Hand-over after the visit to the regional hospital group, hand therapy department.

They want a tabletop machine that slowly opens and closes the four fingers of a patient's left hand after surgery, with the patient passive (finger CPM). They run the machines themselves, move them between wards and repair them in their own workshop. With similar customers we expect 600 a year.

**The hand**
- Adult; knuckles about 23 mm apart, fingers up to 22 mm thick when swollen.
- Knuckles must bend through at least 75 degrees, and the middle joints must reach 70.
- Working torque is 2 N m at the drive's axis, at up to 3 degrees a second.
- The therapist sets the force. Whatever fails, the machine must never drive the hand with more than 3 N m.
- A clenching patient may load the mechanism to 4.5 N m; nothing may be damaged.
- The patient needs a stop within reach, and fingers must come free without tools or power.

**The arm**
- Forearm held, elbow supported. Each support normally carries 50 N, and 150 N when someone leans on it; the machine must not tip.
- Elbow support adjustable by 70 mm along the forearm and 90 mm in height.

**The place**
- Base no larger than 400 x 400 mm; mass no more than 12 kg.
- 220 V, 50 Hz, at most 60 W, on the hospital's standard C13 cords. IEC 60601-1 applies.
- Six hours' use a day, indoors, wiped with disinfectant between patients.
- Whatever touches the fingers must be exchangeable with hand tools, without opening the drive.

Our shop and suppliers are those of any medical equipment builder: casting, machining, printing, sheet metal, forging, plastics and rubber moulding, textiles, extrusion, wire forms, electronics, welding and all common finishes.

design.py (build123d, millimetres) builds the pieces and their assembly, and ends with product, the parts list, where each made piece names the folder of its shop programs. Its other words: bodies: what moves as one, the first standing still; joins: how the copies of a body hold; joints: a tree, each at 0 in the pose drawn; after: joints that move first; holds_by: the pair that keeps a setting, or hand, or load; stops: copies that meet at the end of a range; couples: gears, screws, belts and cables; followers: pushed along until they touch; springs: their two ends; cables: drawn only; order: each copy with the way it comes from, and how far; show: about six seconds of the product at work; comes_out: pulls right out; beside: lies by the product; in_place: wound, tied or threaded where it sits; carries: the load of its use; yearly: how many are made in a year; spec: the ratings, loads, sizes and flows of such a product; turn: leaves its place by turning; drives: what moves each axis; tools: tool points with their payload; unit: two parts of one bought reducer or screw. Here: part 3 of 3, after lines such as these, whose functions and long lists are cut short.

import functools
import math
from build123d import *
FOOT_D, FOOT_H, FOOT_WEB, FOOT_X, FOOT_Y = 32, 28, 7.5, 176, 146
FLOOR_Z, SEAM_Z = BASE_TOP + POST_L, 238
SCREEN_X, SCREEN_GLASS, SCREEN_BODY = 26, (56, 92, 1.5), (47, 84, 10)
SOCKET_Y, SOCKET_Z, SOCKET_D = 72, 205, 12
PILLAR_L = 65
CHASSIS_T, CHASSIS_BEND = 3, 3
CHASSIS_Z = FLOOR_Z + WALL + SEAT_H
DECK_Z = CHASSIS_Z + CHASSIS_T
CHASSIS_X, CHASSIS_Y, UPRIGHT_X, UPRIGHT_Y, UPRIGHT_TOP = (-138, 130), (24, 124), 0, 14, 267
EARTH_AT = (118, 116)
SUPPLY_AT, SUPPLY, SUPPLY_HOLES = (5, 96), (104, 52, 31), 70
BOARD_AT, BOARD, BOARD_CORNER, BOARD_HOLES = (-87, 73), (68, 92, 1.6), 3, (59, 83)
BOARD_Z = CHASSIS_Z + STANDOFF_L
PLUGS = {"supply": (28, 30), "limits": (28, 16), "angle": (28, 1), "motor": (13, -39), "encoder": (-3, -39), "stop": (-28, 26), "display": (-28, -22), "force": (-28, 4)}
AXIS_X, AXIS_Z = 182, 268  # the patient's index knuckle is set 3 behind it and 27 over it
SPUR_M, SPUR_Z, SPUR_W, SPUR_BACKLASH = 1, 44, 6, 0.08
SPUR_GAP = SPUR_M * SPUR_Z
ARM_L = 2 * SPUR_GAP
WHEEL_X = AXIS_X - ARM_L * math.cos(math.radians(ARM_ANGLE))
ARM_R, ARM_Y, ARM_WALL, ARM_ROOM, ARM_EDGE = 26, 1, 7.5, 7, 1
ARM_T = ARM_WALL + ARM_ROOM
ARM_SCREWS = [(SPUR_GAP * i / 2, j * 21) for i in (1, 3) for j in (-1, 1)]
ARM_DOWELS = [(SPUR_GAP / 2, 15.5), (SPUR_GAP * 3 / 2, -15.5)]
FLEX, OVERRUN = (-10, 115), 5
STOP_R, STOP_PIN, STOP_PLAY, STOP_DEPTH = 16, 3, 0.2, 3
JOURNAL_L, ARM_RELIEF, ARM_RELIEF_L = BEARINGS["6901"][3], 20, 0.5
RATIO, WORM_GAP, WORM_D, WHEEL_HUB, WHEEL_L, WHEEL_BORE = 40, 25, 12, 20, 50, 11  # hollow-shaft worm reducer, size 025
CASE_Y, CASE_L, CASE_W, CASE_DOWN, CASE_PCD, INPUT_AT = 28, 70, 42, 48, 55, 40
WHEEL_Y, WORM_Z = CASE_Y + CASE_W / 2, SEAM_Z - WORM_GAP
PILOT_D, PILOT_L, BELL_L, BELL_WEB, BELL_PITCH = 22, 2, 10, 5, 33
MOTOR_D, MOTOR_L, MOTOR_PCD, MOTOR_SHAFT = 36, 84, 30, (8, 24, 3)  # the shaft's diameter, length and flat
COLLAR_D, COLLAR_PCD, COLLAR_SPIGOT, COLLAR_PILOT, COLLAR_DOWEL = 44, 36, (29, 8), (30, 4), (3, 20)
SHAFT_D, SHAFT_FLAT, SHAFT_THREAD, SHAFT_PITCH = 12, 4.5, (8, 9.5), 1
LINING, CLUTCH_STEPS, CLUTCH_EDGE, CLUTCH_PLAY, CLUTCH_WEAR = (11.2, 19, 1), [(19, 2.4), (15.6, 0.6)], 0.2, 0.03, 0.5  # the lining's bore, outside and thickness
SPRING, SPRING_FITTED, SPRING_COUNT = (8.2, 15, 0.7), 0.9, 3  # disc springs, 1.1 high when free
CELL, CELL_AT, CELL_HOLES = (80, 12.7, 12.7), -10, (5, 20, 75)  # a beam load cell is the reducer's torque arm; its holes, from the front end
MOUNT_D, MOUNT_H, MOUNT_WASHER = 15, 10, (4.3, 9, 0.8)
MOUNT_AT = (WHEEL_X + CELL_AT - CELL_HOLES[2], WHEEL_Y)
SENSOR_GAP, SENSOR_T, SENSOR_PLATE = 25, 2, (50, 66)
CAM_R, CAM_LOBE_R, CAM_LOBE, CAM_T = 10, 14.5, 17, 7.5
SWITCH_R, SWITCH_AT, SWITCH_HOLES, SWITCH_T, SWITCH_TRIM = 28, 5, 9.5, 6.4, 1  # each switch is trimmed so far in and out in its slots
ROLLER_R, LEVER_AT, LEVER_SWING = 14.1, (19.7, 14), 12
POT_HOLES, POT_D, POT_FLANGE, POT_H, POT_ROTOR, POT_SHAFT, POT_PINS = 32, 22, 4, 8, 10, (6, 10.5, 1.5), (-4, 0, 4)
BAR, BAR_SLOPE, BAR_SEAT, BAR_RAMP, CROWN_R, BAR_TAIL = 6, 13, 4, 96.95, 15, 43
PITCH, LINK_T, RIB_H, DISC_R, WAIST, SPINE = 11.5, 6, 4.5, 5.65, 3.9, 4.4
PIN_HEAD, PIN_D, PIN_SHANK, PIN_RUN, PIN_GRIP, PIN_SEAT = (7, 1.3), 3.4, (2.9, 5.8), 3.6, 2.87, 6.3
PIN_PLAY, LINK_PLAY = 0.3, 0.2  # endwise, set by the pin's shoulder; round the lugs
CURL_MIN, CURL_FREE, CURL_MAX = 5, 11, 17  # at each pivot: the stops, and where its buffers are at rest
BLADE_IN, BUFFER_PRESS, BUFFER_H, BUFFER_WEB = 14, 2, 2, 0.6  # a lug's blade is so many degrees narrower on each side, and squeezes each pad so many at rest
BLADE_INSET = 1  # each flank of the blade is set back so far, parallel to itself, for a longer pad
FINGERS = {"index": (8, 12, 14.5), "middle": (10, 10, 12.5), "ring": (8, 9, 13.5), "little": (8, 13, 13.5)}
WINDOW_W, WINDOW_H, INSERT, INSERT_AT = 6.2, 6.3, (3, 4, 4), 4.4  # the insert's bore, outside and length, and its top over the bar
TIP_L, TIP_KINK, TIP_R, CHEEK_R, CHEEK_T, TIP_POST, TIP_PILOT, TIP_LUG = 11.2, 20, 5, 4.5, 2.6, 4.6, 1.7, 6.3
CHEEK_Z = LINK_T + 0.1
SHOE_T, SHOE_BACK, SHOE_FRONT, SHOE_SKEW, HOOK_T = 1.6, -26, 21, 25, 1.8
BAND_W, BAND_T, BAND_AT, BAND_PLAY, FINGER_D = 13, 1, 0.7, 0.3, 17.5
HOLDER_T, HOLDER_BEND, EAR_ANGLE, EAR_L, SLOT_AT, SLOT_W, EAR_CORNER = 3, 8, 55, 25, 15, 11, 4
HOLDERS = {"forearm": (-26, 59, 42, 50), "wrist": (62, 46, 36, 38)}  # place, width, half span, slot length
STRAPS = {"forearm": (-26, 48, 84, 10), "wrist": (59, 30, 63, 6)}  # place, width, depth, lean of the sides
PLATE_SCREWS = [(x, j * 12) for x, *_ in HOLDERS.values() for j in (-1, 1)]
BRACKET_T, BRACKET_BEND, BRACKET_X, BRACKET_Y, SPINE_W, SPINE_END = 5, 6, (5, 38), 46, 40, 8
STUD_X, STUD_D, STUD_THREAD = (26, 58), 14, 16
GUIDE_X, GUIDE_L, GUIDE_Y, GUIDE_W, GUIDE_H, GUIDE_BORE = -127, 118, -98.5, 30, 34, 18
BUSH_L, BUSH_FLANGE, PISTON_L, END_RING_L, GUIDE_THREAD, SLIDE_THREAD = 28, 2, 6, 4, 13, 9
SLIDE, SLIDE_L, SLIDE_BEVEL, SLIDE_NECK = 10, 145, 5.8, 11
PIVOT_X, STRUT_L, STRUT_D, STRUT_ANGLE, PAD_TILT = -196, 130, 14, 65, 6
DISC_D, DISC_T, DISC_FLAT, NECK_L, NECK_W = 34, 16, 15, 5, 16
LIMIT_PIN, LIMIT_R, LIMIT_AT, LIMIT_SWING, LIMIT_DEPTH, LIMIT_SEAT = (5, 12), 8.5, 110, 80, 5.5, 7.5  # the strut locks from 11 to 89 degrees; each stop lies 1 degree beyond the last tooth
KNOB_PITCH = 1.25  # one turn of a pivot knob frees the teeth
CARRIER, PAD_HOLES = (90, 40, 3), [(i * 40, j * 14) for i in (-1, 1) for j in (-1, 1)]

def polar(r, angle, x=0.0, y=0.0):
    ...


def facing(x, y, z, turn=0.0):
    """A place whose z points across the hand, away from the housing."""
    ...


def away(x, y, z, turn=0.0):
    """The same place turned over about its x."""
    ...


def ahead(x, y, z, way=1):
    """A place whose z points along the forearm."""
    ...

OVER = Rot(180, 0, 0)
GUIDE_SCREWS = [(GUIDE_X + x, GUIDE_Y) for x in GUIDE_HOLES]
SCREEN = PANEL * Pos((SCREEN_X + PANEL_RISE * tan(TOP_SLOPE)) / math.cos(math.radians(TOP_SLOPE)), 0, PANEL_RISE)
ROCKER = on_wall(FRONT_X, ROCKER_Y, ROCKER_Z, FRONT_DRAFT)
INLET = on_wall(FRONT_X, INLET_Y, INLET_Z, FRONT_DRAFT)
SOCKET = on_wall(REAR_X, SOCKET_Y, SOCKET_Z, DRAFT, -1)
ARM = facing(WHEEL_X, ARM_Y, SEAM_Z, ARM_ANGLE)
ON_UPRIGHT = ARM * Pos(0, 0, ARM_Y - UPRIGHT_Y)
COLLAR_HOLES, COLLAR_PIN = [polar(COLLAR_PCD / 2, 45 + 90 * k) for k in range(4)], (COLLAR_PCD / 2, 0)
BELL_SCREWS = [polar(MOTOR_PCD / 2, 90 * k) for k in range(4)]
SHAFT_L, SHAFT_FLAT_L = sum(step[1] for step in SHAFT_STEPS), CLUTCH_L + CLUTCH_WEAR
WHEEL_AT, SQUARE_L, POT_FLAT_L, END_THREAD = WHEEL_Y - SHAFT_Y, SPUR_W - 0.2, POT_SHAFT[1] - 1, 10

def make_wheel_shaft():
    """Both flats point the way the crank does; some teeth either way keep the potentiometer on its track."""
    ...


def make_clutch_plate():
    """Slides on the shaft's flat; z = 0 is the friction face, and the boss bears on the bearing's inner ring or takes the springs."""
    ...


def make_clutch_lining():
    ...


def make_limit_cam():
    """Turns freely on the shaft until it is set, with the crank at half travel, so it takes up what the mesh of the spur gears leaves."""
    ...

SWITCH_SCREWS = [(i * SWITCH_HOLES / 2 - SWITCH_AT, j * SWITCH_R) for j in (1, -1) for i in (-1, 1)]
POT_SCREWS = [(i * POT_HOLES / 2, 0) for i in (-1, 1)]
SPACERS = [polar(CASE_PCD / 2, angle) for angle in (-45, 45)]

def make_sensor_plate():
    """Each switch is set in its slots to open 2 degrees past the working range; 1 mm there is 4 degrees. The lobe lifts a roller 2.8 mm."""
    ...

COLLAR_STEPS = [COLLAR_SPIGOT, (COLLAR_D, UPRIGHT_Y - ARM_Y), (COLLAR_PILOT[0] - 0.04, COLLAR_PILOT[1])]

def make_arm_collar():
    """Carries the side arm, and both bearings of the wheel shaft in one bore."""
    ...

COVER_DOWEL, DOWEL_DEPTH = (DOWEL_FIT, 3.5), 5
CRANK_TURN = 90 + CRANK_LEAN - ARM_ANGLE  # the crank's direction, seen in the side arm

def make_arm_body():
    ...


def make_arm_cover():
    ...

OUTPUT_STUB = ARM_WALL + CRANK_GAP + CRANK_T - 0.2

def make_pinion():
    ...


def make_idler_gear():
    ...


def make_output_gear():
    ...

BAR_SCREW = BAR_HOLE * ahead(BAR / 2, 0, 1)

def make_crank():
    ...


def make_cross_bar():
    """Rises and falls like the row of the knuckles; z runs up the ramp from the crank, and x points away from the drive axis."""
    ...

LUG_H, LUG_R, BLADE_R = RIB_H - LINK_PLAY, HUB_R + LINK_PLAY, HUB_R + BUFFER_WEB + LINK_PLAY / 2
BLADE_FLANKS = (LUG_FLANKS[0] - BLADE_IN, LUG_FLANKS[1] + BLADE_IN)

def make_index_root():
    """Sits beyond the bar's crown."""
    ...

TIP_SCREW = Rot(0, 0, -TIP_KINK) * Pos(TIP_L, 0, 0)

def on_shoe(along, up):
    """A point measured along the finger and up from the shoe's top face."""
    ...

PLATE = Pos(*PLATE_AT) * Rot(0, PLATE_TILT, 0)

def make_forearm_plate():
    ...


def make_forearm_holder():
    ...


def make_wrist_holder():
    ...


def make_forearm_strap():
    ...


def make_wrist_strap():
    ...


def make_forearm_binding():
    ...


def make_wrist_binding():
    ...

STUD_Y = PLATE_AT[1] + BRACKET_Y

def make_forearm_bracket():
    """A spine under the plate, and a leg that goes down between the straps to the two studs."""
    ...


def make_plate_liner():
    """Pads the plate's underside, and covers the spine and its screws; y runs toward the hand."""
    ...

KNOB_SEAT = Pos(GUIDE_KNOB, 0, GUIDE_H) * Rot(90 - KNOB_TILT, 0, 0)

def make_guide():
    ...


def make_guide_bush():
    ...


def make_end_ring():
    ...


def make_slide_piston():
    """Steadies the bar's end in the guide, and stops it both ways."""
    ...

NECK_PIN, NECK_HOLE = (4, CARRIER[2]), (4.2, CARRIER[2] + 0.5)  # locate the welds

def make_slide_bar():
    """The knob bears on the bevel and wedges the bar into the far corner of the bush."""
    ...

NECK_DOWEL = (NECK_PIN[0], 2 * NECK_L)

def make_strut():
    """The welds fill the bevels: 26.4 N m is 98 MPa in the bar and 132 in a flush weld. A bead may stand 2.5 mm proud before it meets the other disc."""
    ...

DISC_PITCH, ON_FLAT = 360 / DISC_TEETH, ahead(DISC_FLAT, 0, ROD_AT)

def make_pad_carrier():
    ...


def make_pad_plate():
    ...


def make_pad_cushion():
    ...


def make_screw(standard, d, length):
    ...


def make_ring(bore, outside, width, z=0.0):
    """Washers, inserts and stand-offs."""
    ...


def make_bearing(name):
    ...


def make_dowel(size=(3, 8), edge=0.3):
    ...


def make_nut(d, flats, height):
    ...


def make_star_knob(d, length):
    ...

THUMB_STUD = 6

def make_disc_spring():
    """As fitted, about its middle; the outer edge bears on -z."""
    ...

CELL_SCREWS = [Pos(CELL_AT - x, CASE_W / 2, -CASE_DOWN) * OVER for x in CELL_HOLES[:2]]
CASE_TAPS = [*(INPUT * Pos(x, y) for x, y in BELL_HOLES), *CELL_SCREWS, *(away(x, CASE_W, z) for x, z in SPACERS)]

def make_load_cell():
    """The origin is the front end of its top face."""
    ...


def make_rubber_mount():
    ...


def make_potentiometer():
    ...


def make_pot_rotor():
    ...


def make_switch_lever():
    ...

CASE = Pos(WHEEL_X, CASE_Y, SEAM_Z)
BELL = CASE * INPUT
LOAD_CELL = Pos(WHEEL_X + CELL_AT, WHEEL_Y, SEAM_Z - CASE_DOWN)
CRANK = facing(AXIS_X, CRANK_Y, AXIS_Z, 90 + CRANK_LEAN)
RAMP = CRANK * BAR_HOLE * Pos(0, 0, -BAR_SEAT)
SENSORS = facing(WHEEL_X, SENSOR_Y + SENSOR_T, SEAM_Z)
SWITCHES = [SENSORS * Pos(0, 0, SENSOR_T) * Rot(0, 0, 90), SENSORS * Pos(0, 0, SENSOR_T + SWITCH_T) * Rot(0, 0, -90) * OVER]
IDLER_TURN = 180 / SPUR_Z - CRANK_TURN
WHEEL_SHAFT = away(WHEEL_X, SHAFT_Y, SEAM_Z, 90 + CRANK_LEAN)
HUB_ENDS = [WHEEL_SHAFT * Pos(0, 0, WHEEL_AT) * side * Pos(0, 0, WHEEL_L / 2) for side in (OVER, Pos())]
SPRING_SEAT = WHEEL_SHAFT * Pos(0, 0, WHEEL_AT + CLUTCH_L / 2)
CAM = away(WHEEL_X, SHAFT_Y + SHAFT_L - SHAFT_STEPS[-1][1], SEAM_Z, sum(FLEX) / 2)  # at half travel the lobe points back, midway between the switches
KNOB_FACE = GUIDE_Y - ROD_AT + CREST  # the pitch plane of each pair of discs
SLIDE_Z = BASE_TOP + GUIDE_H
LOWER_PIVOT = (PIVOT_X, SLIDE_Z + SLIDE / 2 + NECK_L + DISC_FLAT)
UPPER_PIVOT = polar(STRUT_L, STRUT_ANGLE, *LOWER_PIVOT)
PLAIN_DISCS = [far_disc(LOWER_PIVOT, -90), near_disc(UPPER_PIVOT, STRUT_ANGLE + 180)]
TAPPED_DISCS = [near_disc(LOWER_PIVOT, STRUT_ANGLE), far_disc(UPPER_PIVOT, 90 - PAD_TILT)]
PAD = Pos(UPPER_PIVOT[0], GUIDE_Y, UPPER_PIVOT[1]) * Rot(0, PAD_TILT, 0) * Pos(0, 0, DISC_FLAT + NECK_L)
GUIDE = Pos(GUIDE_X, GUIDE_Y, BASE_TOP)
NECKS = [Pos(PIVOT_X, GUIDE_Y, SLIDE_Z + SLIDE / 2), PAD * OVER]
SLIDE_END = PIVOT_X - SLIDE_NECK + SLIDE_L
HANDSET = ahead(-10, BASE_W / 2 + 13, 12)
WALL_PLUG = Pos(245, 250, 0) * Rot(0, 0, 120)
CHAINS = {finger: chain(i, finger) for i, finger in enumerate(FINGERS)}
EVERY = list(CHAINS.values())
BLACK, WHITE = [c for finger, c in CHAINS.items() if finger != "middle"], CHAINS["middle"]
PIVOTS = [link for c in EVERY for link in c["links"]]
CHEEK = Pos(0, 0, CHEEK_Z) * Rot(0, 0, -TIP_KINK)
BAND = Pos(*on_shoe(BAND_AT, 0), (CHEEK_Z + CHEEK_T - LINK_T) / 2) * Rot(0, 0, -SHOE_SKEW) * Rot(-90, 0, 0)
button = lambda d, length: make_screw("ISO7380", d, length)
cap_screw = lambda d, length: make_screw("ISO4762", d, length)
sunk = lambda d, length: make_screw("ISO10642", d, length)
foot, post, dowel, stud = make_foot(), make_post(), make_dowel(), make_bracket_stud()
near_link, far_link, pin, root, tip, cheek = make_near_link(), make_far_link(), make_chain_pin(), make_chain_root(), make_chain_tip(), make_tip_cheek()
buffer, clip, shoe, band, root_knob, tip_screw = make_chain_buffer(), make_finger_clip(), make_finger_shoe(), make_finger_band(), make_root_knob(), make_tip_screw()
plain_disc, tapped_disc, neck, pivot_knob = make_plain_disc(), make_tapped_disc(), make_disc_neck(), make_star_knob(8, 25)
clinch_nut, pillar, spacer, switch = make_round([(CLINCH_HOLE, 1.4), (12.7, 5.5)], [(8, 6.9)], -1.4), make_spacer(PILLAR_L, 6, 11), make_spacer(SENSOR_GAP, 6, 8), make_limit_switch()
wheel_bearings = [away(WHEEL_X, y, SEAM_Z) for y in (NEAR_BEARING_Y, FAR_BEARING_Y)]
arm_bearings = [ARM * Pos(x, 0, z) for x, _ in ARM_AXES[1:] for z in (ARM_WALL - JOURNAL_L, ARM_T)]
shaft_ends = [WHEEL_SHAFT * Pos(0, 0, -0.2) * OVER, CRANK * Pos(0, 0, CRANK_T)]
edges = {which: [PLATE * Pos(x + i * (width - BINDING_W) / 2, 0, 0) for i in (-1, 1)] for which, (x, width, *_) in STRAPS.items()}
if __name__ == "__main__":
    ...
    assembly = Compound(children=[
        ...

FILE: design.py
        *[BELL * Pos(x, y, BELL_L - BELL_WEB) * OVER * cap_screw(3, 10) for x, y in BELL_SCREWS],  # Motor screw
        LOAD_CELL * make_load_cell(),  # Load cell-1
        *[CASE * place * Pos(0, 0, CELL[2]) * cap_screw(4, 20) for place in CELL_SCREWS],  # Cell screw
        Pos(*MOUNT_AT, DECK_Z) * make_rubber_mount(),  # Rubber mount-1
        Pos(*MOUNT_AT, DECK_Z + MOUNT_H) * make_ring(*MOUNT_WASHER),  # Mount washer-1
        Pos(*MOUNT_AT, CHASSIS_Z) * OVER * button(4, 6),  # Mount screw-1
        WHEEL_SHAFT * make_wheel_shaft(),  # Wheel shaft-1
        *[place * make_clutch_lining() for place in HUB_ENDS],  # Clutch lining
        *[place * Pos(0, 0, LINING[2]) * make_clutch_plate() for place in HUB_ENDS],  # Clutch plate
        *[SPRING_SEAT * Pos(0, 0, (k + 0.5) * SPRING_FITTED) * Rot(180 * k, 0, 0) * make_disc_spring() for k in range(SPRING_COUNT)],  # Disc spring
        SPRING_SEAT * Pos(0, 0, SPRING_COUNT * SPRING_FITTED) * make_nut(SHAFT_THREAD[0], 13, 4),  # Clutch nut-1
        *[place * make_bearing("6901")[0] for place in wheel_bearings],  # Wheel bearing inner
        *[place * make_bearing("6901")[1] for place in wheel_bearings],  # Wheel bearing outer
        CAM * make_limit_cam(),  # Limit cam-1
        CAM * ahead(POT_SHAFT[0] / 2 + 5, 0, CAM_T / 2) * make_screw("ISO4026", 4, 5),  # Set screw-1
        *[SENSORS * Pos(x, z, SENSOR_T) * spacer for x, z in SPACERS],  # Sensor spacer
        SENSORS * make_sensor_plate(),  # Sensor plate-1
        *[SENSORS * Pos(x, z, 0) * OVER * button(4, 8) for x, z in SPACERS],  # Sensor screw
        SENSORS * OVER * make_potentiometer(),  # Potentiometer-1
        WHEEL_SHAFT * Pos(0, 0, SHAFT_L - POT_H) * make_pot_rotor(),  # Potentiometer rotor-1
        *[SENSORS * Pos(x, z, -POT_FLANGE) * OVER * button(3, 6) for x, z in POT_SCREWS],  # Potentiometer screw
        *[place * switch for place in SWITCHES],  # Limit switch
        *[place * make_switch_lever() for place in SWITCHES],  # Switch lever
        *[SENSORS * Pos(x, z, 0) * OVER * cap_screw(2, 12) for x, z in SWITCH_SCREWS],  # Switch screw
        *[SENSORS * Pos(x, z, SENSOR_T + SWITCH_T) * make_nut(2, 4, 1.6) for x, z in SWITCH_SCREWS],  # Switch nut
        ON_UPRIGHT * Pos(0, 0, -COLLAR_SPIGOT[1]) * make_arm_collar(),  # Arm collar-1
        ON_UPRIGHT * Pos(*COLLAR_PIN, (COLLAR_STEPS[1][1] - COLLAR_DOWEL[1]) / 2) * make_dowel(COLLAR_DOWEL),  # Collar dowel-1
        ARM * make_arm_body(),  # Arm body-1
        *[ARM * Pos(x, y, ARM_WALL) * sunk(3, 25) for x, y in COLLAR_HOLES],  # Collar screw
        WHEEL_SHAFT * Pos(0, 0, SQUARE_L - SPUR_W) * make_pinion(),  # Pinion-1
        ARM * Pos(SPUR_GAP, 0, ARM_WALL - JOURNAL_L) * Rot(0, 0, IDLER_TURN) * make_idler_gear(),  # Idler gear-1
        ARM * Pos(ARM_L, 0, ARM_T + OUTPUT_STUB) * Rot(0, 0, CRANK_TURN) * OVER * make_output_gear(),  # Output gear-1
        ARM * Pos(*polar(STOP_R, CRANK_TURN, ARM_L), ARM_T + STOP_DEPTH - 8.5) * dowel,  # Stop pin-1
        *[place * make_bearing("6901")[0] for place in arm_bearings],  # Arm bearing inner
        *[place * make_bearing("6901")[1] for place in arm_bearings],  # Arm bearing outer
        *[ARM * Pos(x, y, ARM_T - DOWEL_DEPTH + 0.2) * dowel for x, y in ARM_DOWELS],  # Arm dowel
        ARM * Pos(0, 0, ARM_T) * make_arm_cover(),  # Arm cover-1
        *[ARM * Pos(x, y, ARM_T + ARM_WALL) * sunk(3, 12) for x, y in ARM_SCREWS],  # Cover screw
        *[place * make_ring(4.3, 12, 1) for place in shaft_ends],  # End washer
        *[place * Pos(0, 0, 1) * button(4, 8) for place in shaft_ends],  # End screw
        CRANK * make_crank(),  # Crank-1
        RAMP * make_cross_bar(),  # Cross bar-1
        CRANK * BAR_SCREW * Pos(0, 0, 5) * make_screw("ISO4026", 4, 5),  # Set screw-2
        BLACK[0]["root"] * make_index_root(),  # Index root-1
        *[c["root"] * root for c in BLACK[1:]],  # Chain root
        WHITE["root"] * root,  # Long chain root-1
        *[c["screw"] * Pos(0, 0, INSERT_AT) * make_ring(*INSERT, -INSERT[2]) for c in EVERY],  # Root insert
        *[c["screw"] * Pos(0, 0, THUMB_STUD) * root_knob for c in BLACK],  # Root knob
        WHITE["screw"] * Pos(0, 0, THUMB_STUD) * root_knob,  # Long chain knob-1
        *[link * near_link for c in EVERY for link in c["links"][:-1:2]],  # Near link
        *[link * far_link for c in EVERY for link in c["links"][1:-1:2]],  # Far link
        *[link * Pos(0, 0, -LINK_T - PIN_PLAY - PIN_HEAD[1]) * pin for link in PIVOTS],  # Chain pin
        *[place * buffer for c in EVERY for place in c["buffers"]],  # Chain buffer
        *[c["links"][-1] * tip for c in BLACK],  # Chain tip
        WHITE["links"][-1] * tip,  # Long chain tip-1
        *[c["links"][-1] * CHEEK * cheek for c in BLACK],  # Tip cheek
        WHITE["links"][-1] * CHEEK * cheek,  # Long chain cheek-1
        *[c["links"][-1] * TIP_SCREW * Pos(0, 0, CHEEK_Z + CHEEK_T) * tip_screw for c in EVERY],  # Tip screw
        *[c["clip"] * clip for c in EVERY],  # Finger clip
        *[c["clip"] * shoe for c in EVERY],  # Finger shoe
        *[c["clip"] * BAND * band for c in EVERY],  # Finger band
        *[facing(x, UPRIGHT_Y, SEAM_Z) * stud for x in STUD_X],  # Bracket stud
        *[away(x, UPRIGHT_Y + CHASSIS_T, SEAM_Z) * button(6, 16) for x in STUD_X],  # Stud screw
        *[facing(x, STUD_Y - BRACKET_T, SEAM_Z) * button(6, 16) for x in STUD_X],  # Stud screw
        PLATE * make_forearm_bracket(),  # Forearm bracket-1
        PLATE * make_forearm_plate(),  # Forearm plate-1
        PLATE * Pos(HOLDERS["forearm"][0], 0, 0) * make_forearm_holder(),  # Forearm holder-1
        PLATE * Pos(HOLDERS["wrist"][0], 0, 0) * make_wrist_holder(),  # Wrist holder-1
        *[PLATE * Pos(x, y, HOLDER_T) * sunk(4, 14) for x, y in PLATE_SCREWS],  # Plate screw
        PLATE * Pos(STRAPS["forearm"][0], 0, 0) * make_forearm_strap(),  # Forearm strap-1
        PLATE * Pos(STRAPS["wrist"][0], 0, 0) * make_wrist_strap(),  # Wrist strap-1
        *[place * make_forearm_binding() for place in edges["forearm"]],  # Forearm binding
        *[place * make_wrist_binding() for place in edges["wrist"]],  # Wrist binding
        PLATE * Rot(0, 0, -90) * make_plate_liner(),  # Plate liner-1
        GUIDE * make_guide(),  # Guide-1
        *[Pos(x, y, FOOT_H) * OVER * button(6, 16) for x, y in GUIDE_SCREWS],  # Guide screw
        GUIDE * ahead(-BUSH_FLANGE, 0, GUIDE_H) * make_guide_bush(),  # Guide bush-1
        GUIDE * ahead(GUIDE_L - END_RING_L, 0, GUIDE_H) * make_end_ring(),  # End ring-1

        GUIDE * KNOB_SEAT * Pos(0, 0, SLIDE_BEVEL + 10) * make_star_knob(6, 10),  # Slide knob-1
        Pos(PIVOT_X - SLIDE_NECK, GUIDE_Y, SLIDE_Z) * make_slide_bar(),  # Slide bar-1
        ahead(SLIDE_END, GUIDE_Y, SLIDE_Z) * make_slide_piston(),  # Slide piston-1
        ahead(SLIDE_END + PISTON_L, GUIDE_Y, SLIDE_Z) * sunk(5, 12),  # Piston screw-1
        *[place * neck for place in NECKS],  # Disc neck
        *[place * Pos(0, 0, -NECK_L / 2) * make_dowel(NECK_DOWEL, 0.4) for place in NECKS],  # Neck dowel
        *[place * plain_disc for place in PLAIN_DISCS],  # Plain disc
        *[place * tapped_disc for place in TAPPED_DISCS],  # Tapped disc
        *[place * Pos(*polar(LIMIT_R, LIMIT_AT), LIMIT_SEAT - LIMIT_PIN[1] - 0.3) * make_dowel(LIMIT_PIN) for place in PLAIN_DISCS],  # Disc pin
        *[place * Pos(0, 0, DISC_T) * pivot_knob for place in PLAIN_DISCS],  # Pivot knob
        TAPPED_DISCS[0] * ON_FLAT * Pos(0, 0, -NECK_PIN[1]) * make_strut(),  # Strut-1
        PAD * make_pad_carrier(),  # Pad carrier-1
        PAD * Pos(0, 0, CARRIER[2]) * make_pad_plate(),  # Pad plate-1
        PAD * Pos(0, 0, CARRIER[2]) * make_pad_cushion(),  # Pad cushion-1
        *[PAD * Pos(x, y, 0) * OVER * cap_screw(3, 6) for x, y in PAD_HOLES],  # Pad screw
    ])


# ---------------------------------------------------------------- Product

X, Y, Z, BACK, NEAR, DOWN = [1, 0, 0], [0, 1, 0], [0, 0, 1], [-1, 0, 0], [0, -1, 0], [0, 0, -1]


def each(name, count, first=1):
    return [f"{name}-{k}" for k in range(first, first + count)]


def point(place, x=0.0, y=0.0, z=0.0):
    return list((place * Pos(x, y, z)).position)


def way(place, x, y, z):
    return list((place * Pos(x, y, z)).position - place.position)


def put(copies, source, travel=30, **more):
    return {"put": copies if isinstance(copies, list) else [copies], "from": source, "travel": travel, **more}


def made(material, finish, *names, **more):
    return {name: {"folder": name.lower().replace(" ", "_"), "material": material, "finish": finish, **more} for name in names}


def standard(finish, **names):
    return {name.replace("_", " "): {"bought": size, "finish": finish} for name, size in names.items()}


def unit(bought, finish, material, grams, *threads):
    return {"bought": bought, "finish": finish, "material": material, "grams": grams, **({"threads": list(threads)} if threads else {})}


def thread(male, d, pitch, start, end, x=0.0, y=0.0):
    return {"male": male, "d": d, "pitch": pitch, "from": [x, y, start], "to": [x, y, end]}


def wire(d, finish, *stations):
    return {"d": d, "finish": finish, "through": [["frame", list(at), list(heading)] for at, heading in stations]}


def plug(name, x=0.0, y=0.0):
    return (BOARD_AT[0] + PLUGS[name][0] + x, BOARD_AT[1] + PLUGS[name][1] + y, BOARD_Z + BOARD[2]), DOWN


def finger_chain(number, finger):
    c, (pivots, curl, closed) = CHAINS[finger], FINGERS[finger]
    before = [FINGERS[f][0] for f in list(FINGERS)[:number - 1]]
    black = number - (number > 2)
    knob, tip, cheek = (f"Long chain {n}-1" for n in ("knob", "tip", "cheek")) if c is WHITE else (f"{n}-{black}" for n in ("Root knob", "Chain tip", "Tip cheek"))
    root = ["Index root-1", "Long chain root-1", *each("Chain root", 2)][number - 1]
    insert, screw, clip, shoe, band = (f"{n}-{number}" for n in ("Root insert", "Tip screw", "Finger clip", "Finger shoe", "Finger band"))
    pins, buffers = each("Chain pin", pivots, sum(before) + 1), each("Chain buffer", 2 * pivots, 2 * sum(before) + 1)
    near, far = each("Near link", pivots // 2, sum(before) // 2 + 1), each("Far link", pivots // 2 - 1, sum(before) // 2 - len(before) + 1)
    links = [root, *(name for pair in zip(near, [*far, tip]) for name in pair)]
    names = [f"{finger} root", *(f"{finger} link {k + 1}" for k in range(pivots))]
    curls, swing = [f"{finger} pivot {k + 1}" for k in range(pivots)], [CURL_MIN - curl, CURL_MAX - curl]
    bodies = {name: [link] + buffers[max(2 * k - 1, 0):2 * k + 1] + pins[k - 1:k + 1] * (k % 2) for k, (name, link) in enumerate(zip(names, links))}
    bodies[names[0]] += [insert, knob]
    bodies[names[-1]] += [cheek, screw, clip, shoe, band]
    joints = [{"name": f"{finger} spacing", "type": "slide", "on": "crank", "moves": names[0], "at": point(c["root"]), "axis": way(c["leg"], 0, 0, 1),
               "range": SPACING[finger], "comes_out": number == 1, "holds_by": [knob, "Cross bar-1"]},
              *({"name": curls[k], "type": "hinge", "on": names[k], "moves": names[k + 1], "at": point(place), "axis": Y, "range": swing, "holds_by": "load"} for k, place in enumerate(c["links"]))]
    pads = [point(Rot(0, 0, angle - CURL_FREE), (BLADE_R + DISC_R) / 2, side * BLADE_INSET, BUFFER_H / 2) for angle, side in zip(BLADE_FLANKS, (-1, 1))]
    steps = [{"put": [tip]}, *(put(copy, NEAR if k % 2 else Y, 15) for k in range(pivots - 1, -1, -1) for copy in (buffers[2 * k:2 * k + 2], links[k])), put(pins, Y, 15),
             put(clip, NEAR, 20), put(cheek, NEAR, 10), put(screw, NEAR, 15), put(insert, way(c["screw"], 0, 0, 1), 10),
             {"group": f"{finger} shoe", "steps": [{"put": [shoe]}, {"put": [band], "in_place": "threaded"}]}, put(f"@{finger} shoe", way(c["clip"], 0, -1, 0), 20)]
    return {"bodies": bodies, "joints": joints,
            "joins": [[insert, root, "press"], *([pin, near[k // 2], "press"] for k, pin in enumerate(pins)),  # both are knurled; the insert is melted in
                      [shoe, clip, "snap"], [band, shoe, "tie"]],
            "stops": [{"joint": joint, "at": at, "between": links[k:k + 2][::-1]} for k, joint in enumerate(curls) for at in swing],
            "springs": [{"copy": buffers[k], "from": [names[k // 2], point(place, *pads[0])], "to": [names[k // 2 + 1], point(place, *pads[1])], "window": True} for k, place in enumerate(c["buffers"])],
            "order": [{"group": f"{finger} chain", "steps": steps},
                      put(f"@{finger} chain", way(c["leg"], 0, 0, 1 if number == 1 else -1), (BAR_TAIL - c["at"] if number == 1 else c["at"]) + 10),
                      put(knob, way(c["screw"], 0, 0, 1), 10)],
            "closed": [(joint, closed - curl) for joint in curls]}


SPACING = {"index": [-3.5, 43], "middle": [-4.1, 3.3], "ring": [-3.2, 4.1], "little": [-25.9, 3.2]}  # along the bar, between the crank, the crown and the neighbours
LIMITS = {"flexion limit": "Switch lever-1", "extension limit": "Switch lever-2"}
HAND = [finger_chain(k + 1, finger) for k, finger in enumerate(FINGERS)]
hand = lambda key: [item for finger in HAND for item in finger[key]]
LIFT_OFF = STRUT_ANGLE + 90 + 2 * LIMIT_AT - 360  # how far each disc's pin stands from the middle of its groove
TILT_OFF = STRUT_ANGLE + 90 + PAD_TILT + 2 * LIMIT_AT - 360
LIFT, TILT = [LIFT_OFF - LIMIT_SWING / 2, LIFT_OFF + LIMIT_SWING / 2], [-TILT_OFF - LIMIT_SWING / 2, LIMIT_SWING / 2 - TILT_OFF]
REACH = [GUIDE_X + BUSH_L - SLIDE_END, GUIDE_X + GUIDE_L - END_RING_L - SLIDE_END - PISTON_L]
MAINS_END, DC_END, TERMINAL_Z = SUPPLY_AT[0] + SUPPLY[0] / 2 - 6, SUPPLY_AT[0] - SUPPLY[0] / 2 + 6, DECK_Z + SUPPLY[2] / 2 + 8
POLES = ((-1, "#c0281e plastic"), (1, "black plastic"))
MOTOR_END = WHEEL_X - INPUT_AT - BELL_L - MOTOR_L
GEARMOTOR = "geared DC motor 36 mm, brushed, 24 V 3 W, 150:1, 20 rpm, 0.5 N m, 8 mm D shaft, with Hall encoder"
REDUCER = "worm reducer size 025, 40:1, 13 N m, hollow shaft 11 mm, throated bronze wheel, sealed and greased for life"
POT = "hollow-shaft conductive plastic potentiometer 5 kOhm, 340 degrees, floating rotor for a 6 mm D shaft"
LIMIT_SWITCH = "subminiature limit switch with sprung roller lever, normally closed, 30 V 3 A"
MAINS_SWITCH = "two-pole rocker switch KCD4, 250 V 16 A, green lamp, snap-in"
CALL_BUTTON = "pendant stop button, mushroom head that latches, twist to release, normally closed, 24 V 1 A"
CORD = "mains cord set 250 V 10 A, IEC 60320 C13 to earthed plug"

product = {
    "name": "Finger CPM machine",
    "yearly": 600,
    "pieces": {
        **made("steel DC01", "black paint", "Base tray"),
        **made("mild steel S235", "black paint", "Forearm holder", "Wrist holder", "Pad plate"),
        **made("structural steel S355", "black paint", "Base frame", "Forearm bracket"),
        **made("structural steel S355", "zinc steel", "Chassis"),
        **made("mild steel S235", "zinc steel", "Sensor plate"),
        **made("aluminium 6061-T6", "black anodised", "Post", "Forearm plate"),
        **made("aluminium 6063-T6", "black anodised", "Guide"),
        **made("aluminium 6061-T6", "aluminium", "Motor bell", "Limit cam", "Arm collar", "Arm body", "Arm cover"),
        **made("aluminium 5052-H32", "aluminium", "Rating plate"),
        **made("ABS V0", "white plastic", "Lower shell", "Upper shell"),
        **made("FR4", "green plastic", "Main board"),
        **made("steel C45", "steel", "Pinion", "Idler gear", "Output gear"),
        **made("TPU", "white rubber", "Chain buffer"),
        **made("stainless steel 303", "stainless steel", "Wheel shaft", "Clutch plate", "Bracket stud"),
        **made("phenolic laminate", "#6b4a2b plastic", "Clutch lining"),  # resin-bonded friction sheet
        **made("stainless steel 303", "chrome", "Crank", "End ring"),
        **made("stainless steel 304", "chrome", "Plain disc", "Tapped disc", "Strut", "Disc neck"),
        **made("stainless steel 420", "stainless steel", "Cross bar"),
        **made("stainless steel 304", "stainless steel", "Chain pin", "Slide bar", "Pad carrier"),
        **made("acetal (POM)", "black plastic", "Guide bush", "Slide piston"),
        **made("acetal (POM)", "white plastic", "Finger clip", "Finger shoe"),
        **made("PA6-GF30", "black plastic", "Index root", "Chain root", "Chain tip", "Tip cheek"),
        **made("PA6-GF30", "white plastic", "Near link", "Far link"),
        **{long: {"folder": folder, "material": "PA6-GF30", "finish": "white plastic"} for long, folder in (("Long chain root", "chain_root"), ("Long chain tip", "chain_tip"), ("Long chain cheek", "tip_cheek"))},
        **made("fabric", "#1b1c20 fabric", "Forearm strap", "Wrist strap"),
        **made("fabric", "#25262b fabric", "Forearm binding", "Wrist binding"),
        **made("fabric", "white fabric", "Finger band"),
        **made("foam", "black rubber", "Pad cushion", "Plate liner"),  # closed-cell neoprene with a wipe-clean skin
        # The screws of the drive, the crank and the slide piston go in with threadlocker.
        **standard("zinc steel", Foot_screw="ISO7380 M4x12", Post_screw="ISO4762 M8x20", Guide_screw="ISO7380 M6x16", Shell_screw="ISO7380 M4x16", Supply_screw="ISO7380 M3x6",
                   Board_screw="ISO7380 M3x6", Bell_screw="ISO4762 M4x16", Cell_screw="ISO4762 M4x20", Mount_screw="ISO7380 M4x6", Motor_screw="ISO4762 M3x10",
                   Sensor_screw="ISO7380 M4x8", Potentiometer_screw="ISO7380 M3x6", Switch_screw="ISO4762 M2x12", Switch_nut="ISO4032 M2", Collar_screw="ISO10642 M3x25",
                   Mount_washer="ISO7089 M4", Earth_stud="STUD M4x12", Earth_nut="ISO4032 M4", Standoff="STANDOFF M3x12", Socket_nut="ISO4035 M12x1", Clutch_nut="ISO4035 M8x1"),
        **standard("stainless steel", Cover_screw="ISO10642 M3x12", End_screw="ISO7380 M4x8", Set_screw="ISO4026 M4x5", Tip_screw="TAPPING 2.2x9.5", Stud_screw="ISO7380 M6x16",
                   Plate_screw="ISO10642 M4x14", Piston_screw="ISO10642 M5x12", Pad_screw="ISO4762 M3x6", Neck_dowel="ISO2338 4x10"),
        **standard("steel", Collar_dowel="ISO2338 3x20", Arm_dowel="ISO2338 3x8", Stop_pin="ISO2338 3x8", Disc_pin="ISO2338 5x12"),
        **{f"{place} bearing {ring}": {"bought": f"ball bearing {size}-2RS, sealed on both sides", "finish": "steel", "material": "bearing steel 100Cr6"}
           for place, size in (("Wheel", "6901"), ("Arm", "6901")) for ring in ("inner", "outer")},
        **standard("brass", Shell_insert="INSERT M4x8", Root_insert="INSERT M3x4"),
        "Foot": unit("rubber foot 32 x 28 with moulded-in washer", "black rubber", "rubber", 22),
        "Display": unit("3.2 inch touch display module with cover glass, serial, 5 V 1 W", "#30343c plastic", "glass", 85),
        "Mains switch": unit(MAINS_SWITCH, "black plastic", "PA6 V0", 12),
        "Switch rocker": unit(MAINS_SWITCH, "#10b040 plastic", "PC", 2),
        "Mains inlet": unit("IEC 60320 C14 inlet, snap-in, 250 V, with two 5 x 20 fuses T 1 A", "black plastic", "PA6 V0", 16),
        "Cord plug": unit(CORD, "black plastic", "PVC", 25),
        "Wall plug": unit(CORD, "black plastic", "PVC", 40),
        "Stop socket": unit("GX12 panel socket, 2 poles, keyed", "chrome", "zinc", 7, thread(True, SOCKET_D, 1, 0, -12)),
        "Stop plug": unit("GX12 locking plug, 2 poles, keyed", "chrome", "zinc", 10),
        "Stop handset": unit(CALL_BUTTON, "light grey plastic", "ABS", 30),
        "Stop button": unit(CALL_BUTTON, "#c0281e plastic", "ABS", 2),
        "Clinch nut": unit("self-clinching nut M8 with knurled shank", "zinc steel", "steel", 4, thread(False, 8, 1.25, 5.5, -1.4)),
        "Pillar": unit("hexagon spacer M4 x 65, male and female", "zinc steel", "steel", 20, thread(False, 4, 0.7, 0, 11), thread(True, 4, 0.7, PILLAR_L, PILLAR_L + 6)),
        "Sensor spacer": unit("hexagon spacer M4 x 25, male and female", "zinc steel", "steel", 8, thread(False, 4, 0.7, 0, 8), thread(True, 4, 0.7, SENSOR_GAP, SENSOR_GAP + 6)),
        "Earth lug": unit("crimp ring terminal M4", "tin", "copper", 1),
        "Power supply": unit("enclosed medical power supply 220 V to 24 V 40 W, class II", "aluminium", "aluminium", 210, *(thread(False, 3, 0.5, 0, 5, i * SUPPLY_HOLES / 2) for i in (-1, 1))),
        "Gearmotor": unit(GEARMOTOR, "steel", "steel", 260, *(thread(False, 3, 0.5, 0, 7, x, y) for x, y in BELL_SCREWS)),
        "Gearmotor shaft": unit(GEARMOTOR, "steel", "steel", 12),
        "Reducer case": {**unit(REDUCER, "aluminium", "aluminium", 500), "threads": [{"male": False, "d": 4, "pitch": 0.7, "from": point(tap), "to": point(tap, z=-10)} for tap in CASE_TAPS]},
        "Reducer wheel": unit(REDUCER, "steel", "steel", 150),
        "Reducer worm": unit(REDUCER, "steel", "steel", 50),
        "Load cell": unit("beam load cell 10 kg, 80 x 12.7 x 12.7, 1 kOhm bridge, 5 V", "aluminium", "aluminium", 28, thread(False, 4, 0.7, -CELL[2], 0, -CELL_HOLES[2])),
        "Rubber mount": unit("rubber bobbin mount 15 x 10 with steel end plates, M4 stud and M4 thread", "black rubber", "steel", 7,
                             thread(False, 4, 0.7, 0, 4), thread(True, 4, 0.7, MOUNT_H, MOUNT_H + 10)),
        "Disc spring": unit("disc spring DIN 2093, 15 x 8.2 x 0.7, 1.1 high when free", "steel", "spring steel", 0.7),
        "Potentiometer": unit(POT, "#24458c plastic", "PBT-GF30", 6),
        "Potentiometer rotor": unit(POT, "white plastic", "acetal", 1),
        "Limit switch": unit(LIMIT_SWITCH, "black plastic", "PBT-GF30", 2),
        "Switch lever": unit(LIMIT_SWITCH, "stainless steel", "stainless steel", 0.3),
        "End washer": unit("large washer ISO 7093 M4", "stainless steel", "stainless steel", 1),
        "Root knob": unit("wing thumb screw M3 x 6, plastic head", "black plastic", "steel", 1, thread(True, 3, 0.5, 0, -THUMB_STUD)),
        "Long chain knob": unit("wing thumb screw M3 x 6, plastic head", "white plastic", "steel", 1, thread(True, 3, 0.5, 0, -THUMB_STUD)),
        "Slide knob": unit("star knob 36 with M6 x 10 stud", "black plastic", "steel", 16, thread(True, 6, 1, 0, -10)),
        "Pivot knob": unit("star knob 36 with M8 x 25 stud", "black plastic", "steel", 26, thread(True, 8, 1.25, 0, -25)),
        "Earth washer": unit("toothed lock washer DIN 6798 A M4", "zinc steel", "spring steel", 0.2),
    },
    "bodies": {
        "frame": ["Base tray-1"],
        "crank": ["Output gear-1", "Stop pin-1", "Crank-1", "Cross bar-1", "Set screw-2", "End washer-2", "End screw-2", *each("Arm bearing inner", 2, 3)],
        "idler": ["Idler gear-1", *each("Arm bearing inner", 2)],
        "wheel": ["Wheel shaft-1", "Reducer wheel-1", *each("Clutch lining", 2), *each("Clutch plate", 2), *each("Disc spring", SPRING_COUNT), "Clutch nut-1",
                  "Pinion-1", "End washer-1", "End screw-1", "Limit cam-1", "Set screw-1", "Potentiometer rotor-1", *each("Wheel bearing inner", 2)],
        "worm": ["Reducer worm-1", "Gearmotor shaft-1"],
        **{name: [lever] for name, lever in LIMITS.items()},
        "slide": ["Slide bar-1", "Slide piston-1", "Piston screw-1", "Disc neck-1", "Neck dowel-1", "Plain disc-1", "Disc pin-1"],
        "strut": ["Strut-1", "Tapped disc-1", "Plain disc-2", "Disc pin-2"],
        "lower knob": ["Pivot knob-1"],
        "upper knob": ["Pivot knob-2"],
        "pad": ["Tapped disc-2", "Disc neck-2", "Neck dowel-2", "Pad carrier-1", "Pad plate-1", "Pad cushion-1", *each("Pad screw", 4)],
        **{name: copies for finger in HAND for name, copies in finger["bodies"].items()},
    },
    "joins": [
        ["Display-1", "Upper shell-1", "glue"], ["Rating plate-1", "Upper shell-1", "glue"], ["Pad cushion-1", "Pad plate-1", "glue"],  # adhesive tape
        ["Plate liner-1", "Forearm bracket-1", "glue"], ["Plate liner-1", "Forearm plate-1", "glue"],
        *([copy, f"{which} strap-1", "sew"] for which in ("Forearm", "Wrist") for copy in each(f"{which} binding", 2)),
        ["Mains switch-1", "Lower shell-1", "snap"], ["Mains inlet-1", "Lower shell-1", "snap"],
        ["Cord plug-1", "Mains inlet-1", "press"], ["Stop plug-1", "Stop socket-1", "press"],  # pushed in by hand, and held by contacts and by a ring nut
        *([copy, "Chassis-1", "press"] for copy in [*each("Clinch nut", 4), *each("Standoff", 4), "Earth stud-1"]),  # self-clinching
        *([copy, "Upper shell-1", "press"] for copy in each("Shell insert", 4)),  # knurled, and melted in
        *([copy, "Wheel shaft-1", "press"] for copy in each("Wheel bearing inner", 2)),
        *([copy, "Idler gear-1", "press"] for copy in each("Arm bearing inner", 2)),
        *([copy, "Output gear-1", "press"] for copy in [*each("Arm bearing inner", 2, 3), "Stop pin-1"]),
        *([copy, "Arm body-1", "press"] for copy in each("Arm dowel", 2)),
        ["Collar dowel-1", "Arm collar-1", "press"], ["Neck dowel-1", "Disc neck-1", "press"], ["Neck dowel-2", "Disc neck-2", "press"],
        ["Forearm strap-1", "Forearm holder-1", "tie"], ["Wrist strap-1", "Wrist holder-1", "tie"],  # threaded through both slots and closed by hook and loop
        ["Guide bush-1", "Guide-1", "press"], ["End ring-1", "Guide-1", "press"], ["Disc pin-1", "Plain disc-1", "press"], ["Disc pin-2", "Plain disc-2", "press"],
        *([rod, end, "weld"] for rod, *ends in (("Disc neck-1", "Slide bar-1", "Plain disc-1"), ("Strut-1", "Tapped disc-1", "Plain disc-2"),
                                                ("Disc neck-2", "Pad carrier-1", "Tapped disc-2")) for end in ends),  # TIG, in a jig that keeps the discs parallel
        *hand("joins"),
    ],
    "joints": [
        {"name": "finger drive", "type": "hinge", "on": "frame", "moves": "crank", "at": [AXIS_X, 0, AXIS_Z], "axis": Y, "range": list(FLEX)},
        {"name": "idler", "type": "hinge", "on": "frame", "moves": "idler", "at": point(ARM, SPUR_GAP, 0, ARM_WALL), "axis": Y},
        {"name": "wheel", "type": "hinge", "on": "frame", "moves": "wheel", "at": [WHEEL_X, WHEEL_Y, SEAM_Z], "axis": Y},
        {"name": "worm", "type": "hinge", "on": "frame", "moves": "worm", "at": [WHEEL_X, WHEEL_Y, WORM_Z], "axis": X},
        *({"name": name, "type": "hinge", "on": "frame", "moves": name, "at": point(place, *LEVER_AT, SWITCH_T / 2), "axis": way(place, 0, 0, 1), "range": [0, LEVER_SWING]} for name, place in zip(LIMITS, SWITCHES)),
        {"name": "elbow slide", "type": "slide", "on": "frame", "moves": "slide", "at": [GUIDE_X, GUIDE_Y, SLIDE_Z], "axis": X, "range": REACH, "holds_by": ["Slide knob-1", "Slide bar-1"]},
        *({"name": knob, "type": "screw", "on": body, "moves": knob, "at": point(disc), "axis": way(disc, 0, 0, 1), "pitch": KNOB_PITCH, "range": [0, 10 * 360], "comes_out": True}
          for knob, body, disc in zip(("lower knob", "upper knob"), ("strut", "pad"), PLAIN_DISCS)),
        # With its knob undone a pivot's discs part, and turn; tightened, their teeth lock it in steps of 6 degrees.
        {"name": "elbow lift", "type": "turn-slide", "on": "slide", "moves": "strut", "at": [LOWER_PIVOT[0], KNOB_FACE, LOWER_PIVOT[1]], "axis": Y,
         "range": {"turn": LIFT, "slide": [-KNOB_PITCH, 0]}, "after": {"lower knob": 360, "elbow lift.slide": -KNOB_PITCH}, "holds_by": ["Plain disc-1", "Tapped disc-1"]},
        {"name": "pad tilt", "type": "turn-slide", "on": "strut", "moves": "pad", "at": [UPPER_PIVOT[0], KNOB_FACE, UPPER_PIVOT[1]], "axis": Y,
         "range": {"turn": TILT, "slide": [0, KNOB_PITCH]}, "after": {"upper knob": 360, "pad tilt.slide": KNOB_PITCH}, "holds_by": ["Plain disc-2", "Tapped disc-2"]},
        *hand("joints"),
    ],
    "stops": [
        {"joint": "elbow slide", "at": REACH[0], "between": ["Slide piston-1", "Guide bush-1"]}, {"joint": "elbow slide", "at": REACH[1], "between": ["Slide piston-1", "End ring-1"]},
        *({"joint": joint, "at": at, "between": [f"Disc pin-{k}", f"Tapped disc-{k}"]} for k, joint, ends in ((1, "elbow lift.turn", LIFT), (2, "pad tilt.turn", TILT)) for at in ends),
        *hand("stops"),
    ],
    "couples": [
        {"follows": "idler", "drive": "finger drive", "ratio": -1, "between": ["Idler gear-1", "Output gear-1"]},
        {"follows": "wheel", "drive": "idler", "ratio": -1, "between": ["Pinion-1", "Idler gear-1"]},
        {"follows": "worm", "drive": "wheel", "ratio": RATIO, "between": ["Reducer worm-1", "Reducer wheel-1"], "unit": True},  # counted back from the crank; it is the worm that drives
    ],
    "springs": hand("springs"),
    "followers": [{"joint": name, "between": [lever, "Limit cam-1"], "toward": -1} for name, lever in LIMITS.items()],
    "drives": [{"joint": "finger drive", "by": ["Gearmotor-1", "Gearmotor shaft-1"], "rated": 2, "peak": 2.5, "speed": 3, "brake": False}],
    "tools": [{"on": f"Finger shoe-{k + 1}", "at": point(c["clip"], *on_shoe(BAND_AT, -SHOE_T)), "payload_kg": 0.4} for k, c in enumerate(EVERY)],  # a stiff finger's 0.25 N m
    # Leaning loads; in use the arm weighs 50 N.
    "carries": [{"on": ["Pad cushion-1"], "newtons": 150}, {"on": ["Forearm holder-1", "Wrist holder-1"], "newtons": 150}],
    "beside": ["Stop handset-1", "Stop button-1", "Wall plug-1"],
    # 24 V 1.7 A: supply to the main board, fused at 1 A. The patient's button latches when pressed; it, or pulling its plug, breaks the coil of relay K1,
    # whose contact feeds the motor bridge (0.083 A at most), until the button is twisted free. So does the watchdog.
    # 5 V 0.5 A: the board's converter, for the processor, the display, the motor's encoder, the potentiometer, and the load cell with its amplifier.
    # The motor hangs on the bridge; each limit switch breaks the bridge's input for its own direction only.
    "cables": [
        wire(7, "black rubber", (point(INLET, -3, 0, 40), way(INLET, 0, 0, 1)), ((262, 92, 152), (0.72, 0.15, -0.68)), ((310, 150, 45), (0, 0.65, -0.75)), (point(WALL_PLUG, -31, 0, 10), way(WALL_PLUG, 1, 0, 0))),
        wire(2, "#7a4a21 plastic", (point(INLET, 0, 7, -25), BACK), ((104, 100, 195), (0, 0.7, 0.7)), (point(ROCKER, 6, -5.5, -25), X)),
        wire(2, "#2a5fc4 plastic", (point(INLET, 0, -7, -25), BACK), ((93, 98, 186), (0, 0.95, 0.3)), (point(ROCKER, 6, 5.5, -25), X)),
        wire(2, "#7a4a21 plastic", (point(ROCKER, -6, -5.5, -25), BACK), ((76, 103, 202), (-0.95, -0.3, 0)), ((MAINS_END, SUPPLY_AT[1] - 5, TERMINAL_Z), DOWN)),
        wire(2, "#2a5fc4 plastic", (point(ROCKER, -6, 5.5, -25), BACK), ((76, 104, 210), (-0.9, -0.4, 0)), ((MAINS_END, SUPPLY_AT[1] + 5, TERMINAL_Z), DOWN)),
        wire(2, "#7fb82e plastic", (point(INLET, -6, 0, -25), BACK), ((86, 102, 184), (0, 0.9, -0.4)), ((EARTH_AT[0] - 13, EARTH_AT[1], DECK_Z + 2.2), X)),
        *(wire(1.8, colour, ((DC_END, SUPPLY_AT[1] + 5 * pole, TERMINAL_Z), Z), ((-50, 100 + 3 * pole, 205), (-0.9, 0.4, 0)), plug("supply", y=1.25 * pole)) for pole, colour in POLES),
        *(wire(1.8, colour, ((MOTOR_END, WHEEL_Y - 6, WORM_Z - 4 + 3 * pole), BACK), plug("motor", x=-1.25 * pole)) for pole, colour in POLES),
        wire(3, "grey plastic", ((MOTOR_END, WHEEL_Y, WORM_Z + 6), BACK), plug("encoder")),
        wire(2.5, "white plastic", (point(LOAD_CELL, -25, CELL[1] / 2, -CELL[2] / 2), Y), ((45, 64, 184), BACK), ((-20, 64, 186), BACK), ((-70, 68, 204), (-0.95, 0.2, 0.2)), plug("force")),
        *(wire(1.2, colour, (point(SENSORS, POT_PINS[pole + 1], 8.5, -POT_H - 4), Y), ((88, 116, 250 + 2 * pole), BACK), ((73, 103, 244 + 2 * pole), (-0.8, -0.6, 0)), ((50, 97 + 1.5 * pole, 238), (-0.95, -0.3, 0)),
               ((-35, 78 + 2 * pole, 218), (-0.95, -0.2, -0.2)), plug("angle", y=2.5 * pole)) for pole, colour in (*POLES, (0, "white plastic"))),
        *(wire(1.2, "#e0b020 plastic", (point(SENSORS, end * 13.5 - SWITCH_AT, side * SWITCH_R, 5), (end, 0, 0)), *[(point(SENSORS, 14, side * SWITCH_R, 10), NEAR), (point(SENSORS, 8, side * SWITCH_R, 15), BACK)] * (end > 0),
               ((68, 88 - end, SEAM_Z + side * 25), BACK), ((-35, 89 - end, 220 + 3 * side), (-0.95, 0, -0.3)), plug("limits", y=-1.25 * end - 2.5 * side)) for side in (1, -1) for end in (-1, 1)),
        wire(1.2, "light grey plastic", (point(SCREEN, -15, 0, -SCREEN_BODY[2]), way(SCREEN, 0, 0, -1)), ((-45, 55, 255), (-0.95, -0.1, -0.2)),
             ((-135, 72, 235), Y), ((-100, 95, 230), X), ((-68, 72, 224), NEAR), plug("display")),  # its loop lets the upper shell be lifted off
        wire(3, "grey plastic", (point(SOCKET, 0, 0, -12), X), ((-125, 88, 203), (0.7, 0.7, -0.1)), plug("stop")),
        wire(4, "light grey rubber", (point(SOCKET, 0, 0, 33), way(SOCKET, 0, 0, 1)), ((-262, 105, 115), (-0.1, 0.35, -0.93)), ((-225, 180, 4), (0.85, 0.5, -0.1)), ((-120, 200, 2), X), (point(HANDSET), X)),
    ],
    "order": [
        {"put": ["Base frame-1"]}, put(each("Foot", 4), DOWN), put(each("Foot screw", 4), DOWN), put("Base tray-1", Z, 40),
        {"group": "guide", "steps": [
            {"put": ["Guide-1"]},
            {"group": "slide", "steps": [{"put": ["Slide bar-1"]}, {"group": "lower neck", "steps": [{"put": ["Disc neck-1"]}, put("Neck dowel-1", Z)]}, put("@lower neck", Z),
                                         put("Plain disc-1", Z), put("Disc pin-1", NEAR), put("Guide bush-1", X, 110), put("Slide piston-1", X), put("Piston screw-1", X)]},
            put("@slide", BACK, 120), put("End ring-1", X), put("Slide knob-1", way(KNOB_SEAT, 0, 0, 1))]},
        put("@guide", Z), put(each("Guide screw", 2), DOWN),
        {"group": "head", "steps": [
            {"put": ["Chassis-1"]}, put(each("Clinch nut", 4), Z), put([*each("Standoff", 4), "Earth stud-1"], DOWN),
            put("Earth lug-1", Z), put("Earth washer-1", Z), put("Earth nut-1", Z), put("Main board-1", Z), put(each("Board screw", 4), Z),
            put(each("Bracket stud", 2), NEAR), put(each("Stud screw", 2), Y, 20),
            {"group": "wheel", "steps": [{"put": ["Wheel shaft-1"]}, put(["Wheel bearing inner-1", "Wheel bearing outer-1"], NEAR), put(["Wheel bearing inner-2", "Wheel bearing outer-2"], Y, 90)]},
            {"group": "collar", "steps": [{"put": ["Arm collar-1"]}, put("Collar dowel-1", NEAR), put("@wheel", NEAR, 100)]}, put("@collar", NEAR, 90),
            {"group": "arm", "steps": [{"put": ["Arm body-1"]}, put(each("Arm dowel", 2), NEAR)]}, put("@arm", NEAR), put(each("Collar screw", 4), NEAR, 35),
            put("Pinion-1", NEAR), put("End washer-1", NEAR), put("End screw-1", NEAR),
            {"group": "idler", "steps": [{"put": ["Idler gear-1"]}, *(put([f"Arm bearing inner-{k}", f"Arm bearing outer-{k}"], side) for k, side in ((1, Y), (2, NEAR)))]}, put("@idler", NEAR),
            {"group": "output", "steps": [{"put": ["Output gear-1"]}, put("Stop pin-1", NEAR), *(put([f"Arm bearing inner-{k}", f"Arm bearing outer-{k}"], side) for k, side in ((3, Y), (4, NEAR)))]},
            put("@output", NEAR), put("Arm cover-1", NEAR), put(each("Cover screw", 4), NEAR), put("Crank-1", NEAR), put("End washer-2", NEAR), put("End screw-2", NEAR),
            put("Clutch plate-1", Y, 90), put("Clutch lining-1", Y, 90),
            {"group": "motor", "steps": [{"put": ["Motor bell-1"]}, put(["Gearmotor-1", "Gearmotor shaft-1"], BACK), put(each("Motor screw", 4), X)]},
            {"group": "reducer", "steps": [{"put": ["Reducer case-1", "Reducer wheel-1", "Reducer worm-1"]}, put("@motor", BACK), put(each("Bell screw", 4), BACK),
                                           put("Load cell-1", DOWN), put(each("Cell screw", 2), DOWN), put("Mount washer-1", DOWN), put("Rubber mount-1", DOWN), put(each("Sensor spacer", 2), Y)]},
            put("@reducer", Y, 110), put("Mount screw-1", DOWN), *(put(copy, Y, 40) for copy in ("Clutch lining-2", "Clutch plate-2", *each("Disc spring", SPRING_COUNT), "Clutch nut-1")),
            put("Limit cam-1", Y), put("Set screw-1", way(CAM, 1, 0, 0), 8),
            {"group": "sensors", "steps": [{"put": ["Sensor plate-1"]}, *(put([f"Limit switch-{k}", f"Switch lever-{k}"], NEAR) for k in (1, 2)), put(each("Switch screw", 4), Y), put(each("Switch nut", 4), NEAR),
                                           put(["Potentiometer-1", "Potentiometer rotor-1"], Y), put(each("Potentiometer screw", 2), Y)]},
            put("@sensors", Y), put(each("Sensor screw", 2), Y),
            put("Power supply-1", Y, 60), put(each("Supply screw", 2), DOWN),
            put("Lower shell-1", DOWN, 120), put(each("Post", 4), DOWN), put("Mains inlet-1", X, 35), put(["Mains switch-1", "Switch rocker-1"], X, 35),
            put("Stop socket-1", way(SOCKET, 0, 0, 1)), put("Socket nut-1", way(SOCKET, 0, 0, -1), 12),
            {"group": "top", "steps": [{"put": ["Upper shell-1"]}, put(each("Shell insert", 4), DOWN), put(["Pillar-1", "Pillar-2", "Pillar-5", "Pillar-6"], DOWN),
                                       put(["Pillar-3", "Pillar-4"], DOWN), put("Display-1", way(SCREEN, 0, 0, 1)), put("Rating plate-1", X)]},
            put("@top", Z, 120), put(each("Shell screw", 4), DOWN)]},
        put("@head", Z, 60), put(each("Post screw", 4), DOWN),
        {"group": "hand", "steps": [{"put": ["Cross bar-1"]}, *(step for k in (1, 2, 3, 0) for step in HAND[k]["order"])]},
        put("@hand", way(RAMP, 0, 0, 1), 15), put("Set screw-2", way(CRANK * BAR_SCREW, 0, 0, 1), 10),
        put("Forearm bracket-1", NEAR, 10), put(each("Stud screw", 2, 3), NEAR, 20), put("Forearm plate-1", way(PLATE, 0, 0, 1)),
        put(["Forearm holder-1", "Wrist holder-1"], way(PLATE, 0, 0, 1)), put(each("Plate screw", 4), way(PLATE, 0, 0, 1)),
        put("Plate liner-1", way(PLATE, 0, 0, -1), 15), {"put": ["Forearm strap-1", "Wrist strap-1"], "in_place": "threaded"},
        {"put": [*each("Forearm binding", 2), *each("Wrist binding", 2)], "in_place": "threaded"},
        {"group": "strut", "steps": [{"put": ["Strut-1"]}, put("Tapped disc-1", way(TAPPED_DISCS[0], -1, 0, 0)), put("Plain disc-2", way(PLAIN_DISCS[1], -1, 0, 0)), put("Disc pin-2", Y)]},
        put("@strut", NEAR), put("Pivot knob-1", Y),
        {"group": "pad", "steps": [{"put": ["Disc neck-2"]}, put("Neck dowel-2", way(PAD, 0, 0, 1)), put("Pad carrier-1", way(PAD, 0, 0, 1)), put("Tapped disc-2", way(PAD, 0, 0, -1)), put("Pad plate-1", way(PAD, 0, 0, 1)),
                                   put(each("Pad screw", 4), way(PAD, 0, 0, -1)), put("Pad cushion-1", way(PAD, 0, 0, 1))]},
        {"put": ["@pad"], "path": [[0, 6, 0], [0, 0, 25], [-120, 0, 0]]}, put("Pivot knob-2", NEAR),
        put("Cord plug-1", way(INLET, 0, 0, 1)), put("Stop plug-1", way(SOCKET, 0, 0, 1)), put(["Stop handset-1", "Stop button-1"], Z), put("Wall plug-1", Z),
    ],
    "show": [
        {"move": {"lower knob": 360, "upper knob": 360}, "seconds": 0.3},
        {"move": {"elbow lift.slide": -KNOB_PITCH, "pad tilt.slide": KNOB_PITCH}, "seconds": 0.1},
        {"move": {"elbow slide": 25, "elbow lift.turn": 2 * DISC_PITCH, "pad tilt.turn": -2 * DISC_PITCH}, "seconds": 0.7},
        {"move": {"elbow lift.slide": 0, "pad tilt.slide": 0}, "seconds": 0.1},
        {"move": {"lower knob": 0, "upper knob": 0}, "seconds": 0.3},
        {"move": {"finger drive": FLEX[0]}, "seconds": 0.4},
        {"move": {"finger drive": FLEX[1], **dict(hand("closed"))}, "seconds": 2.2},
        {"move": {"finger drive": 0, **{joint: 0 for joint, _ in hand("closed")}}, "seconds": 2},
    ],
    "spec": {
        "grams": 11100,
        "volts": 220, "watts": 60,
        "loads": [{"joint": "finger drive", "newton_metres": 4.5}, {"joint": "elbow lift.turn", "newton_metres": 26.4}, {"joint": "pad tilt.turn", "newton_metres": 7.2}],
    },
}
